We are a turning and routing shop that makes small aircraft motors and frames and sells through drone dealers.
Their customers film landscapes far from the pilot and want a long-range quadcopter, flown from video goggles.

1. Volume is 2,000 a year. Ex-works cost should stay under 380 euros, for a shop price near 750.
2. It flies on four ten-inch propellers, each giving up to 35 N at up to 14,500 rpm.
3. With the propellers on, at any angle, it must fit a case 640 mm wide and 570 mm long inside.
4. Mass is at most 1,100 g without battery and action camera.
5. It carries a battery of up to 0.9 kg and an action camera of 0.15 kg.
6. It hovers for 20 minutes on a 5.6 Ah pack.
7. Supply is a six-cell pack, 22.2 V nominal and 25.2 V full, on an XT90 plug. Draw reaches 2,000 W in climbs. The plug must stand 100 N of push and pull.
8. The flying camera is 20 mm wide, with two M2 holes 6 mm apart on each side. It sets by hand from level to 35° up and sees no propeller within 55° either side of straight ahead.
9. Its video unit is 32.5 x 30.5 x 14.5 mm, on four M1.6 screws in a 25.5 mm square, and feeds two SMA aerials.
10. The control receiver's aerial, 147 mm long and 4 mm thick, lies level across the aircraft.
11. The action camera has the usual three-prong foot with an M5 bolt, and needs a 5 V USB-C outlet.
12. Dealers stock boards on a 30.5 mm M3 square and motors with four M3 on a 19 mm circle. Both must fit.
13. A dealer must put right a snapped arm within 30 minutes, with hand tools and no soldering.
14. It flies in dry weather from -20 to 40 °C.
15. Our router has no extraction for conductive dust, and assembly is by hand.

The designer's answer:

**What the numbers ask for**

The drawn pieces weigh 977 g, and leads and capacitors add about 45 g, so I reckon with 1,020 g. With pack and action camera, take-off mass is 2.07 kg, so hover needs 5.1 N a rotor. Full thrust is 4 x 35 = 140 N, or 68 m/s². The pack then pulls on its straps with 0.9 x 68 = 61 N.

A 254 mm disc needs at least 33 W for 5.1 N. If half the electrical power reaches the air, four rotors take about 260 W, and the electronics about 25 W more. Using 80 % of 124 Wh gives about 21 minutes. Another 100 g would add some 7 % to rotor power, so mass matters more than the 1,100 g limit suggests.

**Where the motors stand**

| Motor centres, across x along | Swept outline | Result |
|---|---|---|
| 264 x 264 mm | 518 x 518 mm | Leaves a 10 mm lane for the body; the camera sees blades at 52° |
| 324 x 324 mm | 578 x 578 mm | Too long for the case |
| **324 x 264 mm** | **578 x 518 mm** | A 70 mm lane, and a view clear to 62° |

The tips pass 10 mm apart fore and aft. At blade height the body is about 43 mm wide, which leaves 13 mm on each side.

**Where the pack hangs**

On top, the pack would displace the aerials and vents, and a thin shell would carry its 61 N. I hang it under the frame, in two straps round the bottom plate. The price is that the aircraft lands on its pack. A stone could pierce it and start a fire, so the straps must also hold a hard skid plate under it, its thickness set by drop tests.

**Arms that a dealer can change**

A one-piece frame has fewer screws, but one snapped arm scraps it. I clamp four separate 8 mm arms between two 4 mm plates. The straps pass through the gap that the arms leave.

| Frame sheet | For | Against |
|---|---|---|
| Carbon laminate | About seven times stiffer | Dear; conductive dust; screens aerials |
| **Phenolic laminate** | Cheap; can be routed here; insulates | Flexible |

Each arm has two struts, which spread its outer root screws 40 mm apart in front, and 70 mm at the rear, against sideways knocks. On a front arm they are 11 and 7 mm wide at the root. At 35 N the stress there is 35 x 125 / (18.7 x 8²/6) = 22 MPa, where the laminate stands about 100. A rear arm's struts are 139 and 178 mm long. The shorter one takes about 23 N and sees 23 x 139 / (9.5 x 8²/6) = 32 MPa. Its root levers up on the upper plate's tail lobe with 23 x 170 / 26 = 150 N, which would give 150 x 14 / (11 x 4²/6) = 72 MPa in that lobe alone. The root screw pulls the bottom plate's equal lobe up with it, so each takes about half: 75 x 14 / (11 x 4²/6) = 36 MPa. A crack there drops the aircraft, so a loaded arm must confirm that share.

Stiffness is the weak point. With 16 mm of mean strut width and 7 GPa, a front motor rises 35 x 125³ / (3 x 7,000 x 683) = 4.8 mm, and a rear one 23 x 139³ / (3 x 7,000 x 363) = 8 mm. With 0.1 kg at their ends, the arms ring near 43 and 33 Hz. Hover is near 90 turns a second, so the rotors pass through those resonances while starting. In flight they must idle well above 43 turns a second, and tests must show that the flight controller doesn't excite the arms.

**Rotor drive**

Each propeller sits directly on an outrunner motor; there is no gearing.

| Along the drive | Needed | Available |
|---|---|---|
| Peak torque | 0.39 N m for an ideal disc; 0.51 estimated for real blades | 0.0106 N m/A x 55 A = 0.58 N m, rather less as the iron saturates |
| Lasting torque | 0.51 x 5.1 / 35 = 0.07 N m in hover; 34 A x 0.0106 = 0.36 N m in long climbs at 2,000 W | 24 A: 0.25 N m, too little for those climbs |
| Lower bearing, thrust | 35 N | static rating about 280 N |
| Rear arm, plate lobes | 32 and 36 MPa | about 100 MPa |

At 900 rpm/V the motor turns at 19,980 rpm unloaded on 22.2 V, which leaves room for 14,500 under load. Full thrust on all four takes 4 x 0.51 N m x 1,518 rad/s = 3,100 W at the shafts, or at least 140 A, so the flight controller allows it for only 5 s. The shaft is titanium: 0.72 cm³ saves 2.4 g against steel. The bell has open spokes for air and low mass.

**Camera tilt**

The camera hangs between two side plates on a pivot screw and a clamp screw 6 mm below it. The clamp screw runs in an arc from 0 to 40°, and the slot's ends are the stops. The camera weighs 8.3 g and reaches 11 mm ahead of the pivot. A 10 g jolt therefore asks 9 N mm, or 1.5 N at the clamp screw. Silicone pads, squeezed from 1.8 to 1.5 mm, give the friction.

**Pieces and processes**

| Piece | Material | Process, and what it asks |
|---|---|---|
| Plates, arms | phenolic laminate | Routed; flat profiles with rounded inner corners |
| Motor base, bell | aluminium 7075-T6 | Turned, then milled |
| Flux ring | mild steel S235 | Turned from tube |
| Shaft | titanium grade 2 | Turned, ground at the fits |
| Nose side plates, shell bracket, tail bulkhead | aluminium 6061-T6 | Milled and tapped from several sides |
| Propellers, action camera mount | PA6-GF30 | Injection moulded; draft |
| Shell | ASA | Injection moulded with side slides; aerial holes drilled |
| Chin guard, aerial holder | TPU | Injection moulded |
| Heat sink | aluminium 6063-T6 | Sawn from an extrusion |
| Belly pad, lead pads | rubber EPDM | Die-cut |
| Wire tubes | PVC | Extruded |
| Control and light boards | FR4 | Reflowed |

An arm has only plain holes; the countersinks are in the bottom plate. One profile turned over therefore serves both sides, so four arms need two programs. At 2,000 a year moulds are worthwhile for the shell and propellers, whose shapes would take long to machine.

**Boards, leads and bought parts**

The speed controller, heat sink and flight controller stand in that order on four M3 screws in the 30.5 mm square. Each motor channel is held to 55 A. The video unit has its own bay ahead of them.

Three motor leads of 2.2 mm lie side by side in a flat tube, 7.2 x 2.4 mm inside, on one strut. Rubber pads lift them over the deck's edge. Two 10 AWG leads join the battery plug to the speed controller. Aerial and satellite leads have spare loops, so the shell can be lifted before they are unplugged. The camera's lead lies in a bow for tilting.

I buy the stators, magnets, bearings, camera, video unit, receivers, aerials, plugs and screws.

**Assembly and repair**

Build the motors and the deck. Lay the arms on the bottom plate, lower the deck, and screw up from below. Add the bracket, tail and nose, then the motors, leads and boards. Close the shell, and fit the propellers last.

To change an arm, take off the motor's four screws and free the taped wire tube, leaving the leads soldered. Four root screws then release the arm, and it slides out sideways. All eight screws take a 2 mm hexagon key. The belly pad stays on, because it leaves the screw heads open.

**Check against the brief**

| Target | Verdict |
|---|---|
| 2,000 a year | The processes suit it; machine and assembly hours are still to be worked out |
| Cost | Not costed; phenolic sheet, shared arm profiles and moulded shapes serve it, but parts and labour must be priced before release |
| 35 N at 14,500 rpm | Static strength met, 32 MPa in the arms and 36 in the plates' lobes, against about 100; the lobes' share and fatigue are to be tested, as are thrust, speed and the propeller roots, put at 33 MPa |
| Case 640 x 570 mm | Met, 578 x 518 mm |
| 1,100 g | Met as drawn, about 1,020 g; the three changes below add some 138 g, which would miss it by 58 g unless mass comes off elsewhere |
| Pack and action camera | Met, with straps that the user adds; half the pack's 61 N at mid-span gives 30.5 x 81 / 4 / (28 x 4²/6) = 8 MPa in the bottom plate, against about 100; the action camera's 0.15 x 68 = 10 N rests on four M3 screws; guarding the pack against stones is missed until it has its skid plate |
| Hover 20 min | To be tested; estimate 21 min, or barely 20 with 50 g more; the 138 g of the three changes below would leave 99 Wh / (260 x 1.1 + 25) W = 19 min, a miss unless some 90 g comes off elsewhere |
| Six cells, 2,000 W | Six cells met; 2,000 W missed in long climbs, since the motors last at about 1,200 W and need heavier stators, good for 24 x (2,000/1,200)^(2/3) = 34 A; the motor leads are to be tested at that, with twice the heat in their PVC tubes; the plug is to be tested, since 90 A at 22.2 V is all of its lasting rating; as the pack sags to 21 V it carries 95 A, so the flight controller must limit how long; full thrust takes more, for 5 s at a time |
| Plug, 100 N | Bulkhead met, at most 140 N in each M3 screw, which yields near 2,200 N; the bought plug's hold on its pins is to be tested |
| Camera tilt and view | Met, 0 to 40° and clear to 62° |
| Video unit and aerials | Met; 25.5 mm square, two SMA sockets |
| Control aerial | Met, level across the nose |
| Action camera and outlet | Met, but its lead needs a right-angle plug for full tilt |
| Dealers' boards and motors | Met, 30.5 mm square and 19 mm circle |
| Arm change in 30 min | No soldering; time to be tested |
| -20 to 40 °C, dry | To be tested, above all the speed controller at 40 °C and the hover time on a cold pack |
| Router dust, hand assembly | Met; phenolic dust doesn't conduct, and screws, glue and press fits join the pieces |

Other trade-offs: the windings are open to grit, so dusty take-offs must show whether they need a screen. The motor supply has no fuse, because a blown one would drop the aircraft. A dead short drops it anyway, and may burn it, so the battery lead needs a fuse that melts only then, tested for 5 s at the 4 x 55 A that the motor channels allow. There is no compass so close to the battery leads, so heading comes from the satellite course and is lost in hover. Loss of signal stops all four motors and drops the aircraft; before release the flight controller must be made to bring it home or down instead, from hover too.

**Fire, falls and long climbs**

The model that follows has none of these three changes yet: skid plate, stators and fuse. All three hold up its release, as does the flight controller's answer to loss of signal. A motor's stator, magnets and flux ring weigh 42 + 7 + 16 = 65 g. If they grow with the lasting current, four motors gain 4 x 65 x (34/24 - 1) = 108 g, and I allow 30 g for skid plate and fuse. That makes 1,020 + 138 = 1,158 g, which is over the limit. Hover is stricter still: only 50 g more is bearable, since 99 Wh / (260 x 1.04 + 25) W is then still 20 minutes, so some 90 g must come off elsewhere. Where has still to be worked out.

design.py (build123d, millimetres) builds the pieces and their assembly, and ends with product, the parts list, where each made piece names the folder of its shop programs. Its other words: bodies: what moves as one, the first standing still; joins: how the copies of a body hold; joints: a tree, each at 0 in the pose drawn; holds_by: the pair that keeps a setting, or hand, or load; stops: copies that meet at the end of a range; cables: drawn only; order: each copy with the way it comes from, and how far; show: about six seconds of the product at work; yearly: how many are made in a year; spec: the ratings, loads, sizes and flows of such a product; drives: what moves each axis; tools: tool points with their payload; balances: it walks, flies, swims or balances. Part 1 of 3:

FILE: design.py
"""Ten-inch long-range FPV quadcopter with twin-strut arms. The nose points to -y, the port side to +x."""
import functools
import math

from build123d import *


# ---- Layout and levels
MOTOR_X, MOTOR_Y = 162, 132
PAD_T, PLATE_T, ARM_T = 2, 4, 8
ARM_Z = PAD_T + PLATE_T
UPPER_Z = ARM_Z + ARM_T
DECK_Z = UPPER_Z + PLATE_T
FRONT_STRUT, REAR_STRUT = 166.5, 227.5  # heading from each port motor along the strut that carries its leads
M3_HOLE, M3_SINK = 3.2, 6.8  # ISO 10642 seat
CLINCH_HOLE, CLINCH_D, CLINCH_H, CLINCH_SHANK, CLINCH_SEAT = 4.2, 6.3, 1.5, 2.3, 6.5  # the press nuts lie flush, and their thread runs nearly through the plate
EDGE_CHAMFER = 0.6

# ---- Arms and plates: corners are (x, y, radius), on the port side
LOBE_SCREWS = [(32, -141), (37, -101.5), (37, -1.5), (32, 69)]
CAGE_X, FOOT_Y, STEP_Y = 14.5, -161, -152
WASHER_T = 0.5  # ISO 7089 M3
FOOT_Z = ARM_Z + WASHER_T  # on a shim, picked from 0.1 to 0.9 to suit the laminates, so that a side plate stands on both its feet
BRACKET_X, BRACKET_Y = 9.5, -92.5
WAIST_SCREW = (9.5, -11.5)
TAIL_X, TAIL_Y = 7, 61
NUT_SCREWS = [*LOBE_SCREWS, WAIST_SCREW]
FRONT_ARM_SCREWS = [*LOBE_SCREWS[:2], (CAGE_X, STEP_Y), (BRACKET_X, BRACKET_Y)]
REAR_ARM_SCREWS = [*LOBE_SCREWS[2:], WAIST_SCREW, (TAIL_X, TAIL_Y)]
MOTOR_PCD, MOTOR_RELIEF = 19, 7.5  # four M3 on a 19 circle
SEAT_CORNER, SEAT_FLANK, SEAT_R = 11.2, 9.6, 3.5  # the four-lobed motor seat
ROOT_GAP = 0.2  # half the seam between two arms
FRONT_ARM_LEAD = [(144, -124, 8), (42, -98, 0), (12, -88, 3), (ROOT_GAP, -88, 1), (ROOT_GAP, -100, 1), (40, -109, 0), (143, -132, 1.1),
                  (38, -138, 0), (31, -136.5, 3), (20, -139, 8), (9.5, -147, 3), (9.5, -156, 2), (19.5, -156, 1), (24, -147.5, 12), (36, -145.5, 0), (146, -137.5, 8)]
REAR_ARM_LEAD = [(149, 110, 8), (40, -6, 0), (23, -24, 2), (ROOT_GAP, -16.5, 1), (ROOT_GAP, -6, 1), (22, -0.5, 0), (37, 3, 6), (143.5, 117.5, 1.1),
                 (21, 57.5, 6), (ROOT_GAP, 55.5, 1), (ROOT_GAP, 67.5, 1), (20, 68, 12), (146, 127, 8)]
PLATE_SIDE = [(21, -146.5, 9), (36.8, -145.8, 4.2), (36.8, -136.5, 4.2), (21.5, -134.5, 7), (21.5, -104.5, 4), (40.5, -107.8, 4.5), (42.5, -97.5, 4.5), (21.5, -92, 8),
              (21.5, -25, 20), (43.8, -1.8, 4), (39, 3.5, 3.5), (21.5, 0, 1.6), (21.5, 57, 12), (38.8, 66, 4.2), (34.8, 75.3, 4.2), (18, 67.5, 15)]
BOTTOM_NOSE = [(8, -164, 2), (10.5, -166, 2), (18.5, -166, 2)]
UPPER_NOSE = [(19.5, -155.3, 1)]
# Openings: (x, y, radius) of rounds, (x, y, radius, turn) of hexagons, (x, y, base, height, turn) of triangles
NOSE_ROUNDS, NOSE_HEXAGONS = [(0, -154, 3.75), (0, -120, 3.75)], [(6.8, -136.5, 5.3, 0)]
NOSE_TRIANGLES = [(16.8, -120, 12, 6, 90), (0, -102.5, 12, 6.5, 180)]
BELLY_ROUNDS = [(0, -78, 3.75), (12, -58, 3.75), (0, -44, 3.75), (14, 20, 2.4)]
BELLY_HEXAGONS = [(0, 22, 5, 90), (8.7, 36, 5, 90)]
BELLY_TRIANGLES = [(0, -3.5, 12, 6.5, 0), (16.8, 5.5, 12, 6, 90)]
PAD_SIDE = [(8, -87.5, 2), (17, -82, 2), (17, -65, 1), (20.5, -62, 1), (20.5, 22, 1), (17, 25, 1), (17, 45, 3), (9, 53, 5)]
PAD_ROUNDS, PAD_HEXAGONS, PAD_TRIANGLES = [(9.5, -11.5, 4)], [(8.7, -27.5, 6.3, 90)], [(16.8, -43.5, 12, 6, 90)]
UPPER_ROUNDS = [(0, -120, 7), (0, -55, 8), (0, 14, 7), (0, 38, 7)]  # cooling and lightening
UPPER_TRIANGLES = [(13.3, -60, 8, 7.5, 0), (14, 18, 7.5, 7, 0)]
OPENING_R = 1.1
STACK_Y, STACK_PITCH = -55, 30.5  # 30.5 board stack, M3
VIDEO_Y, VIDEO_PITCH = -120, 25.5  # 25.5 video unit, M1.6

# ---- Motor 3110, 12 slots and 14 poles; heights from the arm's top face
BELL_D, MOTOR_H, SHAFT_OUT = 38.7, 24.6, 15
BELL_Z, SKIRT_TOP, BELL_CHAMFER = 5.2, 19.2, (17.6, 21.7)
SEAT_D, CEILING_Z = 14, 20.6
RING_OD, RING_ID, RING_Z, RING_H = 37.1, 33.9, 6, 11.3  # the ring carries half a pole's flux at 1.7 T
GLUE = 0.04
POLES, MAGNET_T, MAGNET_ARC, MAGNET_H = 14, 1.2, 18, 11  # 1.1 T over an air gap of 0.23
COMB_Z, COMB_R, COMB_H, COMB_PLAY, COMB_CORNER = RING_Z + RING_H, 16.1, 1, 0.05, 1.3  # the pockets that space and stop the magnets
SLOTS, STATOR_D, STATOR_Z, STATOR_H, TUBE_D = 12, 31, 7.5, 10, 13
YOKE_D, SHOE_T, SLOT_GAP, COIL_W, END_TURN = 16.5, 1.1, 1.6, 4.2, 2
TOOTH_W = 2.8  # each tooth lies under a coil of nine turns, wired in delta
BEARING_OD, BEARING_SEAT, BEARING_W, BEARING_Z = 11, 10.985, 5, (2, 13.5)  # 685ZZ in an N6 seat, with retaining compound that holds it when the tube is hot
BALL_D, BALL_PCD, RACE_PLAY = 1.6, 8, 0.02
TUBE_TOP = BEARING_Z[1] + BEARING_W
FOOT_T, FOOT_R, BASE_HUB_D, SHOULDER_D, BASE_BORE = 4, 3, 16, 14.6, 9.5
SHAFT_D, SHAFT_Z, COLLAR_D, SHAFT_THREAD_Z, SHAFT_TAP = 5, 1.2, 6.6, 30.6, 7
BELL_BORE, PROP_JOURNAL = 4.98, 4.96  # press in the bell, slip in the propeller
BEARING_JOURNAL = 4.99  # slides through both bearings by hand, so that no force crosses their balls and the rotor can be drawn off
WINDOWS, WINDOW_R, WINDOW_Z = 6, (8.5, 17.4), 19
SPOKE_W, SPOKE_OFFSET = 2.2, 3

# ---- Propeller 10 x 5, three blades; heights from the hub's underside
BLADES, HUB_D, HUB_H, PROP_BORE = 3, 14.5, 7.8, 5  # 5 mm propeller seat
BLADE_EDGE, HUB_CORE_R = 0.6, 4.9
# radius, leading edge, trailing edge, height of the leading edge, blade angle, thickness; the root flares into the hub and carries 33 MPa at top speed
BLADE = [(3.5, 5.9, -5.3, 5.6, 21, 5.4), (12, 6.4, -5.4, 6.6, 27, 4), (21, 8, -7.2, 7.3, 30, 3.1), (33, 9.4, -9.8, 7.4, 28, 2.5), (46, 10.2, -9.8, 7.1, 23.5, 2.2),
         (62, 10.3, -8.6, 6.4, 18, 2), (80, 9.5, -6.8, 5.5, 14, 1.7), (98, 7.9, -5, 4.6, 11.5, 1.4), (112, 6, -3.7, 3.9, 10, 1.2), (122, 3.8, -2.7, 3.3, 9.5, 1), (127, 0.8, -2, 2.7, 9, 0.9)]
CAMBER = 0.035
NUT_AF, NUT_H, NUT_FLANGE = 8, 6.8, 11.8  # DIN 6926 M5

# ---- Nose cage: corners are (y, z, radius), depths count outward from the plate's inner face
CAGE_HALF, SIDE_T, RAIL_T, PANEL_T, RECESS_T = 11.5, 7, 5, 2.5, 1.5
NOSE_TIP, CHIN = (-194, 25.2), (-168.3, PAD_T)
SIDE_OUTLINE = [(*NOSE_TIP, 2), (*CHIN, 0.5), (-167.6, PAD_T, 0), (-167.6, FOOT_Z, 1.6), (-157, FOOT_Z, 0.5), (-157, DECK_Z, 1.6), (-148, DECK_Z, 1), (-144, 24, 0), (-124.5, 56.4, 1), (-185, 45.8, 2)]
SIDE_LUGS = [[(-179, 50), (-171.5, 38, 2), (-164.5, 38.5, 2), (-158, 53)], [(-148, 60), (-148, 45.5, 1.5), (-130, 34.5), (-115, 60)],
             [(-170.5, 0), (-143, 0), (-143, 22.5), (-159, 22.5, 2), (-164, 16, 1.1), (-164, 11.5, 1.1), (-170.5, 11.5, 1)]]
SIDE_PANEL = [(-190, 26.5, 1.5), (-170.5, 11.5, 1.1), (-164, 11.5, 1.1), (-164, 16, 1.1), (-159, 22.5, 2), (-150.5, 22.5, 1.5), (-147.5, 27, 1.5), (-147.5, 45.5, 1.1),
              (-161.5, 43.7, 1.1), (-164.5, 38.5, 2), (-171.5, 38, 2), (-174.2, 42.4, 1.1), (-183, 41, 1.5)]
AERIAL_WINDOW = [(-178, 17.3, 1.1), (-170.5, 11.5, 1.1), (-164, 11.5, 1.1), (-164, 21.5, 1.1), (-174.5, 21.5, 1.1)]
SIDE_WINDOWS = [AERIAL_WINDOW, [(-164.5, 38.5, 1.1), (-147.5, 38.5, 1.1), (-147.5, 45.5, 1.1), (-161.5, 43.7, 1.1)], [(-145, 27, 1.1), (-137.8, 36.8, 1.1), (-145, 41.3, 1.1)]]
PIVOT, CLAMP_R, TILT, TILT_RANGE = (-179, 33.7), 6, 20, (0, 40)  # degrees above the horizon
M2_HOLE, RECESS_R = 2.2, 2.4
DAMPER_T = 1.8  # free, 30 Shore A; squeezed to the 1.5 between camera and side plate
CAMERA_W, CAMERA_H, CAMERA_BODY, LENS_D, LENS_FRONT = 20, 19.5, (-4, 8), 18, -11  # 20 mm camera seat, M2
GUARD_SPAN, GUARD_LIFT, GUARD_T, GUARD_TONGUE = (5, 28), 1.2, 1.8, 1.2  # along and above the chin rail
GUARD_SLOTS, GUARD_PITCH, GUARD_SLOT_W = 4, 3, 1.2
AERIAL, AERIAL_SPAN, AERIAL_D = (-167.2, 14.7), 147, 4
HOLDER_Z, HOLDER_H, HOLDER_WIDEST, HOLDER_SPAN, HOLDER_L, HOLDER_GRIP = 11.5, 10, 7.8, (-4.7, 3.2), 30, 0.2
MOUNT_AT, MOUNT_SLOPE = (-160, 50.1), 10  # the deck's own y runs up this slope
MOUNT_SPAN, MOUNT_T, MOUNT_CHEEK = (-13.5, 36), 2, 2
BARRELS, BARREL_DROP, BARREL_R, INSERT_D, INSERT_L = (-9, 18), 5, 4, 4, 6  # M3 heat-set inserts
PRONG_AT, PRONG_R, PRONGS = (1.5, 7.8), 7, [(-8.9, -4.7), (-1.5, 1.5), (4.7, 8.9)]  # action-camera fingers, M5
BOLT_D, BOLT_INSERT_D, BOLT_KNURL, BOLT_INSERT_L, BOLT_FLANGE, BOLT_SEAT_X = 5, 6.4, 6.5, 3.7, (8, 0.8), -8.5  # a flanged insert is the nut of the camera's bolt
OUTLET_AT = 31.4  # USB-C; the action camera's lead has a right-angle plug
OUTLET_SCREW_X, OUTLET_SCREW_Y, OUTLET_Z, OUTLET_FLANGE, BOSS_D, PILOT_D, PILOT_L = 8, -1.2, -7, 1.2, 4.4, 1.7, 6.1
DRAFT = math.tan(math.radians(1))

# ---- Shell: rows of y, half widths at the skirt, flare, waist and shoulder, heights of the waist, shoulder and roof
WALL, ROOF_HALF, SKIRT_Z, FLARE_Z, FLARE_DIP, RELIEF = 1.8, 12.5, 26, 29, 0.6, 0.7
SHELL = [(-152, 20.7, 20.5, 20.3, 20, 40, 56, 62.5), (-116, 28.5, 24.2, 22.3, 20, 40, 57, 63.5), (-104, 28.5, 24.2, 22.3, 20, 40, 57.5, 64), (-92, 28.5, 24.2, 22.3, 20, 40, 56.8, 63.3),
         (-35, 28.2, 24.2, 22.3, 20, 40, 49.3, 55.8), (5, 23.6, 22.6, 21.6, 20, 36, 44, 50.5), (45, 22, 21.7, 21.1, 20, 33, 39.5, 45.2), (76, 21.6, 21.3, 20.9, 20, 31.5, 36.2, 41.1)]
CREASE_BLEND = 0.6  # the hollow creases along the shell are rounded from this far back, to R1.1 or more
ROOF_SLOPE, SHELL_WAY = 7.5, 58  # the shell lifts off along the side plates' rear edge
BROW, BROW_LIP = [(-123, 57), (-115, 63.5)], 54.2  # the brow ends in a blunt lip at this height
SHELL_PROFILE = [(-149, DECK_Z), (48, DECK_Z), (66, 29), (73, 34.5), (73, 70), (-107, 70), BROW[0]]
LEAD_NOTCHES = [[(-108, 17), (-105, 23.5), (-97, 23.5), (-96, 17)], [(-22, 17), (-18.5, 23.5), (-7, 23.5), (-1, 17)]]
SHELL_FRAMES = [[(-123, 42), (-97, 42), (-97, 55.3), (-103, 56), (-114, 55)], [(-88, 42), (-73, 42), (-73, 52.3), (-88, 54.3)], [(-65, 42), (-39, 42), (-65, 51)]]
SHELL_PANELS = [[(-118.5, 45), (-100, 45), (-100, 54), (-112.5, 53.5)], [(-86.5, 44.5), (-75.5, 44.5), (-75.5, 51), (-86.5, 52.5)], [(-63, 44.5), (-50.5, 44.5), (-63, 48.8)],
                [(4, 42.3), (19, 38), (35, 30), (43, 29), (43, 21), (57, 30), (57, 35.5)], [(-124, 38.6), (-40, 38.6), (-40, 39.8), (-124, 39.8)]]
LIGHT_SLOTS, LIGHT_Y, LIGHT_PITCH, LIGHT_TOP, LIGHT_LEAN, LIGHT_SLOT_W = (8.4, 8.4, 4.4, 4.4, 4.4), -86, 9.2, 37.8, 0.55, 1.6
GILLS, GILL_AT, GILL_STEP = 3, (-134, 20.5), (1.5, 3)
TAIL_SLOT = [(45, 23.5), (54, 30), (54, 32), (45, 25.5)]
FINS, FIN_AT, FIN_STEP, FIN_L, FIN_T, FIN_RISE = 4, (-9, 44.7), (8.7, -4), 25, 2.2, 1.8
GROOVES, GROOVE_Y, GROOVE_PITCH = 5, -90, 6.7
GRILLE_Y, GRILLE_PITCH, GRILLE_HOLE, GRILLE_ROWS = -25, 4.2, 3.2, (3, 4, 5, 4, 5, 4, 3)
GRILLE_RIM = [(6.8, GRILLE_Y - 14), (11.5, GRILLE_Y - 6), (11.5, GRILLE_Y + 6), (6.8, GRILLE_Y + 14)]
SHOULDER_VENT = [(14, 15, 0.5), (18, 15, 0.5), (16.6, 20.5, 0.4), (15.4, 20.5, 0.4)]
SHOULDER_SCOOP, SHOULDER_STREAK = [(13.2, 13), (18.8, 13), (18.8, 19.5), (16, 23.5), (13.2, 19.5)], [(14.8, 25), (18, 25), (17, 50), (15.8, 50)]
CHEVRONS, CHEVRON_Y, CHEVRON_PITCH = 4, 36, 8.6
BROW_SLOTS = [(-118, 11.5), (-121, 13)]
FORE_Z, FORE_BOSS_X, BRACKET_HALF, SHELL_HOLE = 22, 28.9, 26.6, 3.6
AFT_Y, AFT_Z, AFT_BOSS_X, AFT_PAD_X, BULKHEAD_HALF = 62.5, 35.4, 21, 15.8, 18.2
ANTENNAS = [(-74.5, 57.4, 42), (5.5, 45.3, 22)]  # seat y, seat z, rake above the horizon
SMA_D, SMA_HOLE, SMA_AF, SMA_NUT_T, WELL_HALF = 6.35, 6.5, 8, 1.8, 6.2  # SMA, 1/4-36; a well takes an 8 mm box spanner
SMA_HEX_L, KEY_PLAY, KEY_WALL = 3, 0.1, 2  # the key that holds a socket's hexagon
ANTENNA_L, CAP_D, CAP_L = 147, 13, 14

# ---- Inside the shell
BRACKET_W, BRACKET_T, EAR_T, EAR_H, EAR_TAP = 8, 4, 9.3, 7.3, 6.7
BULKHEAD_Y, BULKHEAD_T, BULKHEAD_TOP = 57.5, 9, 39.8
BULKHEAD_SLOT, BULKHEAD_SLOT_Z, FLANK_X, FLANK_Z, FLANK_DEPTH = (5.5, 2.2), 36, 12.6, (20.5, 32), 2
PLUG_W, PLUG_H, PLUG_Z, PLUG_PITCH, PLUG_SCREW_X, PLUG_FLANGE, PLUG_PLAY = 22.4, 10.6, 27.8, 11, 14.8, 3, 0.15  # XT90 panel plug
BOARD_T, BOARD_HOLE, GROMMET_D, GROMMET_LIP, NUT_T = 1.6, 4, 6.4, 2.6, 2.4
ESC_SIZE, FC_SIZE, BOARD_R = (46, 56), (38, 40), 3
TONGUE_HALF, TONGUE_END = 14, 58  # the speed controller's tail, for the bulk capacitors and the battery pads
REST_SIZE, REST_Y = (22, 8), -19  # the pad under that tail
SINK_HALF, SINK_L, SINK_T, SINK_ARCH, SINK_H = 18.6, 49, 1.5, 0.8, 7.8  # the arch clears the harness plug
SINK_FINS, SINK_FIN_T, SINK_PITCH, SINK_HOLE, SPACER_D, SPACER_L = 8, 1, 3.1, 3.4, 6, 8
FET_X, GAP_PAD, GAP_PAD_T = 15.6, (6, 5.2), 2  # a pad on each upper switch, squeezed to 1.6
ESC_Z = DECK_Z + NUT_T + GROMMET_LIP
SINK_Z = ESC_Z + BOARD_T + GROMMET_LIP
FC_Z = SINK_Z + SINK_T + SPACER_L + GROMMET_LIP
PHASE_X, PHASE_Y, PHASE_HOLE = 21.1, (2.9, 8.7, 21.8), 1.4  # 18 AWG
PHASE_PADS = [(side * PHASE_X, end * y) for side in (1, -1) for end in (-1, 1) for y in PHASE_Y]
BATTERY_PADS, BATTERY_HOLE = [(6.2, 53.5), (-6.2, 53.5)], 3.6  # 10 AWG, plus to port
HARNESS_X, OUTLET_PLUG_X, FC_HARNESS_X, VIDEO_PLUG_X, GPS_PLUG_X = -1.75, 0, -5, 7, 7  # JST SH plugs on the boards' edges
RECEIVER_PLUG, LIGHT_PLUG = (15.5, -4.25), (15.5, 5.25)  # upright JST SH plugs, of four and five ways
SH_INSET, SH_MOUTH, SH_AXIS, SH_UPRIGHT = 3.1, 2.6, 1.5, 4.3
USB_X, USB_AXIS, USB_ROOM = -15.3, 1.6, (13, 7.2)  # USB-C: a plug's grip is 12.35 x 6.5 at most
LIGHT_SPAN, LIGHT_Z, LIGHT_H, LIGHT_T, LIGHT_PLUG_Y, LIGHT_PLUG_INSET = (-100, -46), 34, 9, 0.8, -95, 3.4  # the light boards
VIDEO_SIZE, RECEIVER_SIZE, GPS_SIZE = (32.5, 30.5, 14.5), (18, 11, 4), (18, 18, 6)
VIDEO_PORT, CARD_DROP = (6.5, 11), 4.2  # the video unit's USB-C socket, aft of its middle and above its base, and the card slot under it
RECEIVER_Y, GPS_Y = -146, 43
LEAD_D, LEAD_PITCH, BATTERY_LEAD_D, WIRE_D, CAMERA_LEAD_D, COAX_D = 2.2, 2.3, 5.2, 0.8, 2, 1.1  # inside the shell
BEND = 3.1  # bend radius in cable diameters
TUBE_W, TUBE_H, TUBE_WALL = 8.6, 3.8, 0.7
FRONT_TUBE, REAR_TUBE = (29, 107), (46, 166)  # from and to, along the strut from the motor
LEAD_PAD, LEAD_PAD_T, FRONT_PAD_AT, REAR_PAD_AT = (13, 9), 1, 128, 182

UP = (Align.CENTER, Align.CENTER, Align.MIN)
DOWN = (Align.CENTER, Align.CENTER, Align.MAX)


# ---- Drawing aids
def polar(r, degrees):
    return r * math.cos(math.radians(degrees)), r * math.sin(math.radians(degrees))


def turned(point, degrees, about=(0, 0)):
    c, s = polar(1, degrees)
    return about[0] + point[0] * c - point[1] * s, about[1] + point[0] * s + point[1] * c, *point[2:]


def both(points):
    """The points on the port side and their twins to starboard."""
    return [(side * p[0], *p[1:]) for p in points for side in ((1, -1) if p[0] else (1,))]


def closed(half):
    """A whole outline from its port half."""
    return [*half, *[(-p[0], *p[1:]) for p in reversed(half)]]


def square(pitch, y=0):
    return [(a * pitch / 2, y + b * pitch / 2) for a in (1, -1) for b in (-1, 1)]


def outline(corners):
    """A face through corners (u, v) or (u, v, radius)."""
    if sum(a[0] * b[1] - a[1] * b[0] for a, b in zip(corners, [*corners[1:], corners[0]])) < 0:
        corners = corners[::-1]
    points, ends, edges = [Vector(c[0], c[1]) for c in corners], [], []
    for k, corner in enumerate(corners):
        p, r = points[k], corner[2] if len(corner) > 2 else 0
        a, b = (points[k - 1] - p).normalized(), (points[(k + 1) % len(points)] - p).normalized()
        half = math.acos(max(-1, min(1, a.dot(b)))) / 2
        back = r / math.tan(half)
        ends.append((p + a * back, p + (a + b).normalized() * (r / math.sin(half) - r) if r else None, p + b * back))
    for k, (start, middle, end) in enumerate(ends):
        if middle is not None:
            edges.append(Edge.make_three_point_arc(start, middle, end))
        edges.append(Edge.make_line(end, ends[(k + 1) % len(ends)][0]))
    return Face(Wire(edges))


def prism(corners, plane, start, end):
    """An outline on a plane, drawn out along the plane's normal."""
    return Solid.extrude(plane.offset(start) * outline(corners), plane.z_dir * (end - start))


def openings(rounds, hexagons, triangles):
    """The round, six-sided and three-sided lightening holes of a plate, as faces."""
    faces = [Pos(x, y) * Face(Wire.make_circle(r)) for x, y, r in both(rounds)]
    faces += [outline([turned((r, 0, OPENING_R), turn + 60 * k, (x, y)) for k in range(6)]) for x, y, r, turn in both(hexagons)]
    for x, y, base, height, turn in both(triangles):
        corners = [(-base / 2, 0, OPENING_R), (base / 2, 0, OPENING_R), (0, height, OPENING_R)]
        faces.append(outline([turned(c, turn if x >= 0 else -turn, (x, y)) for c in corners]))
    return faces


def spun(profile):
    """A solid of revolution about z from corners (r, z)."""
    return Solid.revolve(Plane.XZ * outline(profile), 360, Axis.Z)


# ---- Frame
def motor_holes(at, heading):
    return [turned((MOTOR_PCD / 2, 0), heading + 45 + 90 * k, at) for k in range(4)]


def arm(at, heading, corners, screws, way):
    """Two struts that meet in a four-lobed motor seat."""
    c, f = SEAT_CORNER, SEAT_FLANK
    seat = [(c - 2, c, SEAT_R), (0, f, 6), (-c, c, SEAT_R), (-f, 0, 6), (-c, -c, SEAT_R), (0, -f, 6), (c - 2, -c, SEAT_R)]
    with BuildPart() as part:
        with BuildSketch():
            add(outline([*corners, *[turned(p, heading, at) for p in seat[::way]]]))
            with Locations(at):
                Circle(MOTOR_RELIEF / 2, mode=Mode.SUBTRACT)
            with Locations(*motor_holes(at, heading), *screws):
                Circle(M3_HOLE / 2, mode=Mode.SUBTRACT)
        extrude(amount=ARM_T)
    return part.part


def make_front_arm():
    return arm((MOTOR_X, -MOTOR_Y), FRONT_STRUT, FRONT_ARM_LEAD, FRONT_ARM_SCREWS, 1)


def make_rear_arm():
    return arm((MOTOR_X, MOTOR_Y), REAR_STRUT, REAR_ARM_LEAD, REAR_ARM_SCREWS, -1)


BOTTOM_SCREWS = both([*FRONT_ARM_SCREWS, *REAR_ARM_SCREWS, (CAGE_X, FOOT_Y)])
UPPER_SCREWS = both([(CAGE_X, STEP_Y), (BRACKET_X, BRACKET_Y), (TAIL_X, TAIL_Y)])
VIDEO_HOLE = 1.8


def make_bottom_plate():
    with BuildPart() as part:
        with BuildSketch():
            add(outline(closed(BOTTOM_NOSE + PLATE_SIDE)))
            add(openings(NOSE_ROUNDS + BELLY_ROUNDS, NOSE_HEXAGONS + BELLY_HEXAGONS, NOSE_TRIANGLES + BELLY_TRIANGLES), mode=Mode.SUBTRACT)
        extrude(amount=PLATE_T)
        chamfer(part.faces().sort_by(Axis.Z)[0].outer_wire().edges(), EDGE_CHAMFER)
        with Locations(*[Location((x, y, 0), (180, 0, 0)) for x, y in BOTTOM_SCREWS]):
            CounterSinkHole(M3_HOLE / 2, M3_SINK / 2, counter_sink_angle=90)
    return part.part


def make_upper_plate():
    with BuildPart() as part:
        with BuildSketch():
            add(outline(closed(UPPER_NOSE + PLATE_SIDE)))
            add(openings(UPPER_ROUNDS, [], UPPER_TRIANGLES), mode=Mode.SUBTRACT)
            for places, d in ((both(NUT_SCREWS), CLINCH_HOLE), (UPPER_SCREWS, M3_HOLE), (square(VIDEO_PITCH, VIDEO_Y), VIDEO_HOLE)):
                with Locations(*places):
                    Circle(d / 2, mode=Mode.SUBTRACT)
        extrude(amount=PLATE_T)
        chamfer(part.faces().sort_by(Axis.Z)[-1].outer_wire().edges(), EDGE_CHAMFER)
        with Locations(*[(x, y, PLATE_T) for x, y in both(NUT_SCREWS)]):
            Cylinder(CLINCH_SEAT / 2, CLINCH_H, align=DOWN, mode=Mode.SUBTRACT)
        with Locations(*[Location((x, y, 0), (180, 0, 0)) for x, y in square(STACK_PITCH, STACK_Y)]):
            CounterSinkHole(M3_HOLE / 2, M3_SINK / 2, counter_sink_angle=90)
    return part.part


def make_belly_pad():
    with BuildPart() as part:
        with BuildSketch():
            add(outline(closed(PAD_SIDE)))
            add(openings(BELLY_ROUNDS + PAD_ROUNDS, BELLY_HEXAGONS + PAD_HEXAGONS, BELLY_TRIANGLES + PAD_TRIANGLES), mode=Mode.SUBTRACT)
        extrude(amount=PAD_T)
    return part.part


def wire_tube(span):
    """A flat tube for three motor leads, along x."""
    with BuildPart() as part:
        with BuildSketch(Plane.YZ):
            RectangleRounded(TUBE_W, TUBE_H, 1.3)
            RectangleRounded(TUBE_W - 2 * TUBE_WALL, TUBE_H - 2 * TUBE_WALL, 0.5, mode=Mode.SUBTRACT)
        extrude(amount=span[1] - span[0])
    return part.part


def make_front_wire_tube():
    return wire_tube(FRONT_TUBE)


def make_rear_wire_tube():
    return wire_tube(REAR_TUBE)


def slab(size, thickness, corner):
    with BuildPart() as part:
        with BuildSketch():
            RectangleRounded(*size, corner)
        extrude(amount=thickness)
    return part.part


def make_lead_pad():
    """Lies under the motor leads, over the deck's edge and the tip of an arm screw."""
    return slab(LEAD_PAD, LEAD_PAD_T, 2)


# ---- Motor
LEAD_IN = 0.3


def make_motor_base():
    """A bearing tube on four tapped feet; the leads leave between two of them, toward +x."""
    seat, tube, bore = BEARING_SEAT / 2, TUBE_D / 2 - GLUE / 2, BASE_BORE / 2
    with BuildPart() as part:
        with BuildSketch() as feet:
            Circle(BASE_HUB_D / 2)
            for angle in (45, 135):
                SlotCenterToCenter(MOTOR_PCD, 2 * FOOT_R, rotation=angle)
            fillet([v for v in feet.vertices() if abs(math.hypot(v.X, v.Y) - BASE_HUB_D / 2) < 0.01], 2.2)
            with Locations(*motor_holes((0, 0), 0)):
                Circle(1.5, mode=Mode.SUBTRACT)
        extrude(amount=FOOT_T)
        add(spun([(0, FOOT_T), (SHOULDER_D / 2, FOOT_T), (SHOULDER_D / 2, STATOR_Z), (tube, STATOR_Z), (tube, TUBE_TOP - LEAD_IN), (tube - LEAD_IN, TUBE_TOP), (0, TUBE_TOP)]))
        add(spun([(0, 0), (seat + LEAD_IN, 0), (seat, LEAD_IN), (seat, BEARING_Z[0] + BEARING_W), (bore, BEARING_Z[0] + BEARING_W), (bore, BEARING_Z[1]), (seat, BEARING_Z[1]),
                  (seat, TUBE_TOP - LEAD_IN), (seat + LEAD_IN, TUBE_TOP), (0, TUBE_TOP)]), mode=Mode.SUBTRACT)
    return part.part


BELL_OUTSIDE = [(SEAT_D / 2, MOTOR_H), (SEAT_D / 2, MOTOR_H - 0.6), BELL_CHAMFER, (BELL_D / 2, SKIRT_TOP), (BELL_D / 2, BELL_Z)]
BELL_INSIDE = [(RING_OD / 2 + LEAD_IN, BELL_Z), (RING_OD / 2, BELL_Z + LEAD_IN), (RING_OD / 2, COMB_Z), (COMB_R, COMB_Z), (COMB_R, CEILING_Z - 0.8),
               (COMB_R - 0.8, CEILING_Z), (BELL_BORE / 2 + LEAD_IN, CEILING_Z), (BELL_BORE / 2, CEILING_Z + LEAD_IN)]


def bell_windows():
    """The openings between the bell's swept spokes."""
    with BuildSketch() as windows:
        Circle(WINDOW_R[1])
        Circle(WINDOW_R[0], mode=Mode.SUBTRACT)
        with PolarLocations(0, WINDOWS), Locations((BELL_D / 3, SPOKE_OFFSET)):
            Rectangle(BELL_D / 2, SPOKE_W, mode=Mode.SUBTRACT)
        fillet(windows.vertices(), 1.7)
    return windows.sketch


def magnet_pocket():
    """One gap of the comb, on +x. It runs on over the flux ring, so that its round corners clear the magnet's square ones."""
    slope, inner, outer = math.tan(math.radians(MAGNET_ARC / 2)), COMB_R - 2.5, RING_OD / 2 - 0.3
    return outline([(x, way * (x * slope + COMB_PLAY), COMB_CORNER) for x, way in ((inner, -1), (outer, -1), (outer, 1), (inner, 1))])


def make_bell():
    """With its ring, magnets and shaft it is balanced to G6.3, by compound under the spokes."""
    with BuildPart() as part:
        add(spun([*BELL_OUTSIDE, *BELL_INSIDE, (BELL_BORE / 2, MOTOR_H)]))
        with BuildSketch(Plane.XY.offset(COMB_Z)), PolarLocations(0, POLES):
            add(magnet_pocket())
        extrude(amount=COMB_H, mode=Mode.SUBTRACT)
        extrude(Pos(0, 0, WINDOW_Z) * bell_windows(), amount=10, mode=Mode.SUBTRACT)
    return part.part


def make_flux_ring():
    with BuildPart() as part:
        Cylinder(RING_OD / 2 - GLUE / 2, RING_H, align=UP)
        Hole(RING_ID / 2)
    return part.part


def make_magnet():
    r = RING_ID / 2 - GLUE / 2
    with BuildPart() as part:
        with BuildSketch(Plane.XZ):
            with Locations((r - MAGNET_T, 0)):
                Rectangle(MAGNET_T, MAGNET_H, align=Align.MIN)
        revolve(axis=Axis.Z, revolution_arc=MAGNET_ARC)
    return part.part


def make_shaft():
    """The collar takes the pull of the propeller nut. It bears on the upper inner ring, and the end screw preloads the lower one through the damping ring."""
    r, journal, top = SHAFT_D / 2, BEARING_JOURNAL / 2, MOTOR_H + SHAFT_OUT
    with BuildPart() as part:
        add(spun([(0, SHAFT_Z), (journal - LEAD_IN, SHAFT_Z), (journal, SHAFT_Z + LEAD_IN), (journal, TUBE_TOP), (COLLAR_D / 2, TUBE_TOP), (COLLAR_D / 2, CEILING_Z), (r, CEILING_Z), (r, MOTOR_H),
                  (PROP_JOURNAL / 2, MOTOR_H), (PROP_JOURNAL / 2, SHAFT_THREAD_Z), (r, SHAFT_THREAD_Z), (r, top - 0.5), (r - 0.5, top), (0, top)]))
        with Locations((0, 0, SHAFT_Z)):
            Cylinder(1.5, SHAFT_TAP, align=UP, mode=Mode.SUBTRACT)
            Cylinder(1.25, SHAFT_TAP + 1.5, align=UP, mode=Mode.SUBTRACT)
    return part.part


def make_stator_core():
    with BuildPart() as part:
        with BuildSketch():
            Circle(STATOR_D / 2)
            Circle(STATOR_D / 2 - SHOE_T, mode=Mode.SUBTRACT)
            with PolarLocations(STATOR_D / 2, SLOTS, 180 / SLOTS):
                Rectangle(4, SLOT_GAP, mode=Mode.SUBTRACT)
            with PolarLocations((STATOR_D + YOKE_D) / 4 - 0.5, SLOTS):
                Rectangle((STATOR_D - YOKE_D) / 2, TOOTH_W)
            Circle(YOKE_D / 2)
            Circle(TUBE_D / 2, mode=Mode.SUBTRACT)
        extrude(amount=STATOR_H)
    return part.part


def make_stator_winding():
    """Twelve tooth coils, linked under the yoke by their crossover wires."""
    start, end = YOKE_D / 2 + 0.1, STATOR_D / 2 - SHOE_T - 0.3
    with BuildPart() as coil:
        with BuildSketch(Plane.YZ.offset(start)), Locations((0, STATOR_H / 2)):
            RectangleRounded(COIL_W, STATOR_H + 2 * END_TURN, 1.6)
            Rectangle(TOOTH_W, STATOR_H, mode=Mode.SUBTRACT)
        extrude(amount=end - start)
    with BuildPart() as part:
        with PolarLocations(0, SLOTS):
            add(coil.part)
        add(spun([(start - 0.6, -1.2), (start + 0.6, -1.2), (start + 0.6, -0.2), (start - 0.6, -0.2)]))
    return part.part


def ring(bore, outside, height):
    with BuildPart() as part:
        Cylinder(outside / 2, height, align=UP)
        Hole(bore / 2)
    return part.part


def make_bearing_inner():
    """Its deep groove holds it on the balls both ways."""
    with BuildPart() as part:
        add(ring(SHAFT_D, 6.9, BEARING_W))
        with Locations((0, 0, BEARING_W / 2)):
            Torus(BALL_PCD / 2, BALL_D / 2 + RACE_PLAY, mode=Mode.SUBTRACT)
    return part.part


def make_bearing_outer():
    """With the shields, and the balls as one ring"""
    with BuildPart() as part:
        add(spun([(3.5, 0.3), (4.7, 0.3), (4.7, 0), (BEARING_OD / 2, 0), (BEARING_OD / 2, BEARING_W), (4.7, BEARING_W), (4.7, BEARING_W - 0.3), (3.5, BEARING_W - 0.3)]))
        with Locations((0, 0, BEARING_W / 2)):
            Torus(BALL_PCD / 2, BALL_D / 2)
    return part.part


def make_damping_ring():
    with BuildPart() as part:
        Torus(3, 0.5)
    return part.part


# ---- Propeller
def blade_line(row, side, hand):
    """Points from the leading to the trailing edge: side 1 the back, -1 the face, 0 the mean line."""
    r, lead, trail, high, angle, thick = row
    drop, points = (lead - trail) * math.tan(math.radians(angle)), []
    for u in (0, 0.06, 0.18, 0.35, 0.55, 0.78, 1):
        half = BLADE_EDGE / 2 + (thick - BLADE_EDGE) / 2 * math.sin(math.pi * u ** 0.65)
        points.append(Vector(r, hand * (lead + (trail - lead) * u), high - drop * u + 4 * CAMBER * (lead - trail) * u * (1 - u) + side * half))
    return points


def blade_curve(points):
    return Edge.make_spline(points, parameters=[0, 0.1, 0.24, 0.41, 0.6, 0.8, 1])


def propeller(hand):
    """hand 1 turns anticlockwise seen from above."""
    sections = []
    for row in BLADE:
        back, face = blade_line(row, 1, hand), blade_line(row, -1, hand)
        sections.append(Wire([blade_curve(back), Edge.make_line(back[-1], face[-1]), blade_curve(face), Edge.make_line(face[0], back[0])]))
    with BuildPart() as part:
        Cone(HUB_D / 2, HUB_D / 2 - HUB_H * DRAFT * 0.6, HUB_H, align=UP)
        with PolarLocations(0, BLADES):
            add(Solid.make_loft(sections))
        Hole(PROP_BORE / 2)
        Cone(PROP_BORE / 2 + LEAD_IN, PROP_BORE / 2, LEAD_IN, align=UP, mode=Mode.SUBTRACT)
        add(hub_cores(), mode=Mode.SUBTRACT)
    return part.part


def hub_cores():
    """Pins that core the hub out from below, between the blades' roots."""
    return [Pos(*polar(HUB_CORE_R, 360 * (k + 0.5) / BLADES), 0) * Solid.make_cone(1.1, 1, 5.8) for k in range(BLADES)]


def make_propeller_ccw():
    return propeller(1)


def make_propeller_cw():
    return propeller(-1)


def make_propeller_nut():
    with BuildPart() as part:
        add(spun([(0, 0), (NUT_FLANGE / 2, 0), (NUT_FLANGE / 2, 0.7), (3.9, 1.6), (3.9, NUT_H, 0.8), (0, NUT_H)]))
        with BuildSketch():
            RegularPolygon(NUT_AF / 2, 6, major_radius=False)
        extrude(amount=NUT_H - 1.7)
        Hole(SHAFT_D / 2)
    return part.part


# ---- Nose cage
CHIN_ANGLE = math.degrees(math.atan2(CHIN[1] - NOSE_TIP[1], CHIN[0] - NOSE_TIP[0]))
BARREL_AT = [turned((v, -BARREL_DROP), MOUNT_SLOPE, MOUNT_AT) for v in BARRELS]
CAGE_TAP = 6


def clamp_screw_at(tilt):
    return turned((0, -CLAMP_R), -tilt, PIVOT)


def guard_groove():
    """The groove in a side plate's inner face that takes the chin guard's tongue."""
    with BuildSketch() as groove:
        with Locations(Location(turned((sum(GUARD_SPAN) / 2, GUARD_LIFT + GUARD_T / 2), CHIN_ANGLE, NOSE_TIP), CHIN_ANGLE)):
            SlotCenterToCenter(GUARD_SPAN[1] - GUARD_SPAN[0] - 6, GUARD_T + 0.1)
    return groove.sketch


def clamp_slot(width):
    arc = Edge.make_three_point_arc(*[clamp_screw_at(t) for t in (TILT_RANGE[0], sum(TILT_RANGE) / 2, TILT_RANGE[1])])
    with BuildSketch() as slot:
        SlotArc(arc, width)
    return slot.sketch


def screw_recess():
    """Room for the heads of the pivot screw and of the clamp screw all along its slot."""
    middle, spread = sum(TILT_RANGE) / 2, math.radians(TILT_RANGE[1] - TILT_RANGE[0]) / 2
    reach = RECESS_R / math.sin(spread)
    a, b = turned((0, reach), -middle, PIVOT), turned((0, -CLAMP_R - RECESS_R), -middle, PIVOT)
    half = (reach + CLAMP_R + RECESS_R) * math.tan(spread) + 0.2
    return outline([(*a, RECESS_R), *[turned((way * half, 0, RECESS_R + 0.2), -middle, b) for way in (-1, 1)]])


def make_side_plate_left():
    """A rail round a thin panel, with raised lugs for the mount's screws and a foot that is tapped from below."""
    with BuildPart() as part:
        with BuildSketch(Plane.YZ):
            add(outline(SIDE_OUTLINE))
        extrude(amount=SIDE_T)
        with BuildSketch(Plane.YZ.offset(RAIL_T)):
            add(outline(SIDE_OUTLINE))
            add([outline(lug) for lug in SIDE_LUGS], mode=Mode.SUBTRACT)
        extrude(amount=SIDE_T, mode=Mode.SUBTRACT)
        for floor, faces in ((PANEL_T, [outline(SIDE_PANEL)]), (RECESS_T, [screw_recess()]), (0, [*map(outline, SIDE_WINDOWS), clamp_slot(M2_HOLE)])):
            with BuildSketch(Plane.YZ.offset(floor)):
                add(faces)
            extrude(amount=SIDE_T, mode=Mode.SUBTRACT)
        extrude(Plane.YZ * guard_groove(), amount=GUARD_TONGUE + 0.1, mode=Mode.SUBTRACT)
        with Locations(Plane.YZ.offset(SIDE_T)):
            with Locations(PIVOT):
                Hole(M2_HOLE / 2)
            with Locations(*BARREL_AT):
                CounterSinkHole(M3_HOLE / 2, M3_SINK / 2, counter_sink_angle=90)
        with Locations((CAGE_X - CAGE_HALF, FOOT_Y, FOOT_Z), (CAGE_X - CAGE_HALF, STEP_Y, DECK_Z)):
            Cylinder(1.5, CAGE_TAP, align=UP, mode=Mode.SUBTRACT)
            Cylinder(1.25, CAGE_TAP + 1.2, align=UP, mode=Mode.SUBTRACT)
    return part.part


def make_side_plate_right():
    return mirror(make_side_plate_left(), Plane.YZ)


def mount_pins():
    """The cross holes of the action-camera mount: tapered bores for the inserts, the M5 bolt hole, and a round seat at each end of it."""
    deep, taper, long = INSERT_L + 1, 0.6 * DRAFT, 20
    pins = [Solid.make_cone(r, r + taper * long, long, Plane((side * tip, v, -BARREL_DROP), z_dir=(side, 0, 0)))
            for v in BARRELS for side in (1, -1) for r, tip in ((INSERT_D / 2 - taper * deep, CAGE_HALF - deep), (M3_HOLE / 2, 0))]
    bores = [(BOLT_D / 2 + 0.1, -long, long), (4.8, 8, long), (BOLT_INSERT_D / 2, -long, -3), (4.8, -long, BOLT_SEAT_X)]
    return pins + [Solid.make_cylinder(r, end - start, Plane((start, *PRONG_AT), z_dir=(1, 0, 0))) for r, start, end in bores]


def make_camera_mount():
    """A deck with three fingers, on two cheeks and two cross barrels. The cage screws clamp the side plates against it. The deck's top is z = 0."""
    (y, z), deep = PRONG_AT, BARREL_DROP + BARREL_R + 0.3
    cheek = [(MOUNT_SPAN[0], -1), (MOUNT_SPAN[0] + 0.2, -deep, 3.5), (BARRELS[0] + 3.2, -deep, 3), (BARRELS[0] + 8, -4), (BARRELS[1] - 8, -4),
             (BARRELS[1] - 3.2, -deep, 3), (BARRELS[1] + 3.2, -deep, 3), (BARRELS[1] + 7.5, -1)]
    barrel = closed([(BARREL_R + 0.1, -1), (BARREL_R - 0.05, -BARREL_DROP - BARREL_R, BARREL_R - 0.2)])
    finger = prism([(MOUNT_SPAN[0] + 1, 0), (y + 16, 0), (y - 1.5, z + 11.5, PRONG_R - 0.4)], Plane.YZ, -10, 10)
    lean, high, under_brow = 0.55 * DRAFT * 20, 20, MOUNT_T / math.tan(math.radians(SHELL_WAY - MOUNT_SLOPE))
    with BuildPart() as part:
        add(prism([(MOUNT_SPAN[0], -MOUNT_T), (MOUNT_SPAN[1] - under_brow, -MOUNT_T), (MOUNT_SPAN[1], 0), (MOUNT_SPAN[0], 0)], Plane.YZ, -CAGE_HALF, CAGE_HALF))
        for side in (1, -1):
            section = [(side * CAGE_HALF, 0), (side * (CAGE_HALF - MOUNT_CHEEK), 0), (side * (CAGE_HALF - MOUNT_CHEEK + lean), -high), (side * CAGE_HALF, -high)]
            add(prism(cheek, Plane.YZ, -20, 20) & prism(section, Plane.XZ, -40, 40))
        with Locations(*[(0, v) for v in BARRELS]):
            add(prism(barrel, Plane.YZ, -CAGE_HALF, CAGE_HALF))
        for a, b in PRONGS:
            add(finger & prism([(a - lean / 3, 0), (b + lean / 3, 0), (b - lean * 2 / 3, high), (a + lean * 2 / 3, high)], Plane.XZ, -40, 40))
        add(mount_pins(), mode=Mode.SUBTRACT)
        with BuildSketch(), Locations((0, OUTLET_AT)):
            SlotOverall(9.3, 3.6)
        extrude(amount=-MOUNT_T, mode=Mode.SUBTRACT)
        with Locations(*both([(OUTLET_SCREW_X, OUTLET_AT + OUTLET_SCREW_Y, OUTLET_Z)])):
            Cone(BOSS_D / 2, BOSS_D / 2 + 0.1, -OUTLET_Z - MOUNT_T, align=UP)
            Cylinder(PILOT_D / 2, PILOT_L, align=UP, mode=Mode.SUBTRACT)
    return part.part


def make_bolt_insert():
    """The flange's underside is z = 0. The knurl melts 0.3 into the finger; it is drawn at its mean size"""
    (across, thick), deep = BOLT_FLANGE, BOLT_INSERT_L
    with BuildPart() as part:
        add(spun([(BOLT_D / 2, -deep), (BOLT_INSERT_D / 2, -deep), (BOLT_KNURL / 2, LEAD_IN - deep), (BOLT_KNURL / 2, 0), (across / 2, 0), (across / 2, thick), (BOLT_D / 2, thick)]))
    return part.part

def make_cage_insert():
    with BuildPart() as part:
        Cylinder(INSERT_D / 2, INSERT_L, align=DOWN)
        Hole(1.5)
    return part.part


def make_usb_outlet():
    """An upright socket and its converter on a strip of board; the socket's mouth is z = 0."""
    with BuildPart() as part:
        with Locations((0, OUTLET_SCREW_Y, OUTLET_Z)):
            Box(21, 7, OUTLET_FLANGE, align=DOWN)
            Box(10.5, 5.6, -OUTLET_Z - MOUNT_T, align=UP)
        with BuildSketch():
            SlotOverall(8.9, 3.2)
            SlotOverall(8.3, 2.6, mode=Mode.SUBTRACT)
            Rectangle(6.7, 0.7)
        extrude(amount=-MOUNT_T)
        with Locations(*both([(OUTLET_SCREW_X, OUTLET_SCREW_Y)])):
            Hole(1.2)
    return part.part


def make_chin_guard():
    """A slotted plate under the camera; its y runs down the chin rail."""
    (front, back), half = GUARD_SPAN, CAGE_HALF - 0.05
    side = [(half, front), (half, front + 3), (half + GUARD_TONGUE, front + 3), (half + GUARD_TONGUE, back - 3), (half, back - 3), (half, back)]
    with BuildPart() as part:
        with BuildSketch():
            add(outline(closed(side)))
            with Locations((0, front - 3)):
                Circle(LENS_D / 2 + 0.5, mode=Mode.SUBTRACT)
            for k in range(GUARD_SLOTS):
                with Locations(*[Location((way * 5.6, front + 10.8 + k * GUARD_PITCH), way * 30) for way in (1, -1)]):
                    SlotOverall(9.6, GUARD_SLOT_W, mode=Mode.SUBTRACT)
        extrude(amount=GUARD_T)
    return part.part


def holder_length():
    """The ends lean 4 degrees, where the mould's halves shut on each other."""
    return prism(closed([(HOLDER_L / 2 - 4 * HOLDER_WIDEST * DRAFT, 0), (HOLDER_L / 2, HOLDER_WIDEST), (HOLDER_L / 2 - 0.5, HOLDER_H)]), Plane.XZ, -20, 20)


def holder_channel():
    jaw, floor = AERIAL_D / 2 - HOLDER_GRIP, AERIAL[1] - HOLDER_Z - AERIAL_D / 2
    return prism(closed([(jaw, floor, jaw - 0.1), (jaw + HOLDER_H * DRAFT, HOLDER_H + 1)]), Plane.YZ, -20, 20)


def make_aerial_holder():
    """A soft channel that grips the aerial; its ends wedge in the side plates' lower windows, and a rib between the plates centres it."""
    (front, back), lean = HOLDER_SPAN, HOLDER_WIDEST * DRAFT
    section = [(front + 1.4, 0), (back - lean, 0, 1.2), (back, HOLDER_WIDEST), (back - 0.6, HOLDER_H), (front + 1.6, HOLDER_H), (front, HOLDER_WIDEST), (front + lean, 1)]
    with BuildPart() as part:
        add(prism(section, Plane.YZ, -20, 20))
        add(holder_length(), mode=Mode.INTERSECT)
        add(prism([(0, 0), (back + 1.3 - lean, 0), (back + 1.3, HOLDER_WIDEST), (0, HOLDER_WIDEST)], Plane.YZ, -20, 20)
            & prism(closed([(CAGE_HALF - 0.05 - lean, 0), (CAGE_HALF - 0.05, HOLDER_WIDEST)]), Plane.XZ, -20, 20))
        add(holder_channel(), mode=Mode.SUBTRACT)
    return part.part


def make_receiver_aerial():
    half = [(AERIAL_D / 2, HOLDER_L / 2 + 1), (1, HOLDER_L / 2 + 5), (0.6, HOLDER_L / 2 + 5), (0.6, AERIAL_SPAN / 2 - 10), (1.5, AERIAL_SPAN / 2 - 10), (1.5, AERIAL_SPAN / 2, 1), (0, AERIAL_SPAN / 2)]
    with BuildPart() as part:
        add(spun([*half, *[(p[0], -p[1], *p[2:]) for p in reversed(half)]]))
    return part.part


def make_camera():
    """The origin is the pivot; the lens looks along -y, midway between the two side holes."""
    front = Plane.XZ.offset(-CAMERA_BODY[0])
    with BuildPart() as part:
        with BuildSketch(front), Locations((0, -CLAMP_R / 2)):
            RectangleRounded(CAMERA_W, CAMERA_H, 2.5)
        extrude(amount=CAMERA_BODY[0] - CAMERA_BODY[1])
        depth = CAMERA_BODY[0] - LENS_FRONT
        with Locations(front), Locations((0, -CLAMP_R / 2)):
            add(spun([(0, 0), (LENS_D / 2 - 1.5, 0), (LENS_D / 2 - 1.5, 2), (LENS_D / 2, 3), (LENS_D / 2, depth, 0.6), (LENS_D / 2 - 2, depth), (LENS_D / 2 - 2, depth - 1), (0, depth - 1)]))
        for side in (1, -1):
            with Locations(*[Location((side * CAMERA_W / 2, 0, z), (0, side * 90, 0)) for z in (0, -CLAMP_R)]):
                Cylinder(1, 3, align=DOWN, mode=Mode.SUBTRACT)
    return part.part


def make_camera_lens():
    r = LENS_D / 2 - 2
    with BuildPart() as part:
        with BuildSketch(Plane.XZ):
            with BuildLine():
                Polyline((0, 2.6), (0, 0), (r, 0), (r, 0.6))
                TangentArc((0, 2.6), (r, 0.6), tangent=(1, 0))
            make_face()
        revolve(axis=Axis.Z)
    return part.part


def make_camera_damper():
    """A silicone pad between the camera and a side plate."""
    with BuildPart() as part:
        with BuildSketch():
            RectangleRounded(CLAMP_R + 8.4, 8.4, 2)
            with Locations((CLAMP_R / 2, 0), (-CLAMP_R / 2, 0)):
                Circle(M2_HOLE / 2, mode=Mode.SUBTRACT)
        extrude(amount=DAMPER_T)
    return part.part


# ---- Shell
def roof_z(y):
    a, b = SHELL[3], SHELL[-1]
    return a[7] + (b[7] - a[7]) * (y - a[0]) / (b[0] - a[0])


def blended(corners, creases):
    """The corners, with those that are listed by number rounded from CREASE_BLEND back."""
    points = [Vector(c) for c in corners]
    angles = {k: (points[k - 1] - points[k]).get_angle(points[(k + 1) % len(points)] - points[k]) for k in creases}
    return [(*c, CREASE_BLEND * math.tan(math.radians(angles.get(k, 0)) / 2)) for k, c in enumerate(corners)]


@functools.cache
def shell_body(inset=0.0):
    """The faceted fuselage, or what lies the inset within it; it runs on past both ends and below the rim.
    The wall is hollow at the flare on the outside, and at the skirt, the shoulder and the roof on the inside."""
    sections, hollow = [], (1, 4, 5) if inset == WALL else (2,)
    for y, skirt, flare, waist, shoulder, waist_z, shoulder_z, top in SHELL:
        dip = inset * min(FLARE_DIP, (skirt - flare) / 6)
        half = [(skirt - inset + 0.35, 10 - inset), (skirt - inset, SKIRT_Z - dip), (flare - inset, FLARE_Z - dip), (waist - inset, waist_z),
                (shoulder - inset, shoulder_z - inset / 2), (ROOF_HALF - inset / 3, top - inset)]
        section = outline(blended(closed(half), [*hollow, *[2 * len(half) - 1 - k for k in hollow]]))
        sections.append(Plane.XZ.offset(-y) * section.outer_wire())
    (y0, z0), (y1, z1) = BROW
    drop = inset * math.hypot(y1 - y0, z1 - z0) / (y1 - y0)
    brow = [(-160, 0), (90, 0), (90, 80), *[(y0 + (z + drop - z0) * (y1 - y0) / (z1 - z0), z) for z in (80, BROW_LIP)], (-160, BROW_LIP)]
    return Solid.make_loft(sections, ruled=True) & prism(brow, Plane.YZ, -40, 40)


def antenna_plane(y, z, rake):
    """z runs out along the antenna from its seat."""
    return Plane((0, y, z), x_dir=(-1, 0, 0), z_dir=(0, *polar(1, rake)))


def antenna_well(seat, grow=0.0):
    half = WELL_HALF + grow
    corner = half * math.tan(math.radians(22.5))
    return prism(closed([(corner, -half), (half, -corner), (half + 0.7, 18)]), antenna_plane(*seat), -grow, 30)


def socket_key(seat):
    """Behind a seat, a fork that grips four flats of the socket's hexagon against the antenna's torque. It is open below, for the core."""
    flat = SMA_AF / 2 + KEY_PLAY
    side, outer = flat * math.tan(math.radians(30)), flat + KEY_WALL
    half = [(flat, side), (flat + 0.1, -side - 1), (outer - 0.1, -side - 1), (outer + 0.2, 18)]
    return prism([(0, 2 * side), *closed(half)], antenna_plane(*seat), -WALL - SMA_HEX_L, -WALL / 2)


def shoulders(corners):
    """An outline on the port side and its twin."""
    return [[(side * p[0], *p[1:]) for p in corners] for side in (1, -1)]


def sides(corners):
    return [prism(corners, Plane.YZ, 15, 40), prism(corners, Plane.YZ, -40, -15)]


def roof_marks():
    """Plan outlines of the arrowhead, the tail chevrons, the shoulder grooves and the scoops round the shoulder vents."""
    marks = [[(0, -108), (8.5, -95), (0, -100), (-8.5, -95)]]
    for k in range(CHEVRONS):
        y = CHEVRON_Y + k * CHEVRON_PITCH
        marks.append(closed([(3, y), (11.3, y + 6), (11.3, y + 9), (2.2, y + 2.4)]))
    for k in range(GROOVES):
        y = GROOVE_Y + k * GROOVE_PITCH
        marks += [[(s * 13, y), (s * 19.3, y + 4), (s * 19.3, y + 5.6), (s * 13, y + 1.6)] for s in (1, -1)]
    return marks + shoulders(SHOULDER_SCOOP)


def roof_vents():
    """Plan outlines of the honeycomb, the brow slots and the two shoulder vents."""
    vents = [[turned((GRILLE_HOLE / math.sqrt(3), 0), 30 + 60 * c, ((k - (n - 1) / 2) * GRILLE_PITCH, GRILLE_Y + (row - 3) * GRILLE_PITCH * 0.866)) for c in range(6)]
             for row, n in enumerate(GRILLE_ROWS) for k in range(n)]
    vents += [closed([(half, y - 0.6, 0.5), (half, y + 0.6, 0.5)]) for y, half in BROW_SLOTS]
    return vents + shoulders(SHOULDER_VENT)


def light_slots():
    """Side outlines of the slanted slots that the lamps shine through."""
    return [[(LIGHT_Y + k * LIGHT_PITCH + way * LIGHT_SLOT_W / 2 - drop * LIGHT_LEAN, LIGHT_TOP - drop) for way, drop in ((-1, 0), (1, 0), (1, high), (-1, high))]
            for k, high in enumerate(LIGHT_SLOTS)]


def port_windows():
    """Side outlines of the starboard windows: to the flight controller's USB-C, and to the video unit's USB-C, card slot and link button."""
    (wide, high), usb, video = USB_ROOM, FC_Z + BOARD_T + USB_AXIS, DECK_Z + VIDEO_PORT[1]
    return [[(y + a * wide / 2, z, 1.5) for a, z in ((-1, low), (1, low), (1, top), (-1, top))]
            for y, low, top in ((STACK_Y, usb - high / 2, usb + high / 2), (VIDEO_Y + VIDEO_PORT[0], video - CARD_DROP - 1, video + high / 2))]


def side_vents():
    """Side outlines of the gills and the tail slot."""
    vents = [TAIL_SLOT]
    for k in range(GILLS):
        y, z = GILL_AT[0] + k * GILL_STEP[0], GILL_AT[1] + k * GILL_STEP[1]
        vents.append([(y, z), (y + 9, z), (y + 9.6, z + 1.2), (y + 0.6, z + 1.2)])
    return vents


def shell_bosses(radius=3.6):
    return [Solid.make_cylinder(radius, x - 15, Plane((side * 15, y, z), z_dir=(side, 0, 0)))
            for x, y, z in ((FORE_BOSS_X, BRACKET_Y, FORE_Z), (AFT_BOSS_X, AFT_Y, AFT_Z)) for side in (1, -1)]


@functools.cache
def shell_room():
    """All that lies inside the shell."""
    pads = [Pos(side * (AFT_PAD_X + 4), AFT_Y, AFT_Z + 1) * Solid.make_box(8, 8, 9, Plane((-4, -4, -4.5))) for side in (1, -1)]
    return shell_body(WALL).cut(*[antenna_well(seat, WALL) for seat in ANTENNAS], *map(socket_key, ANTENNAS), *pads)
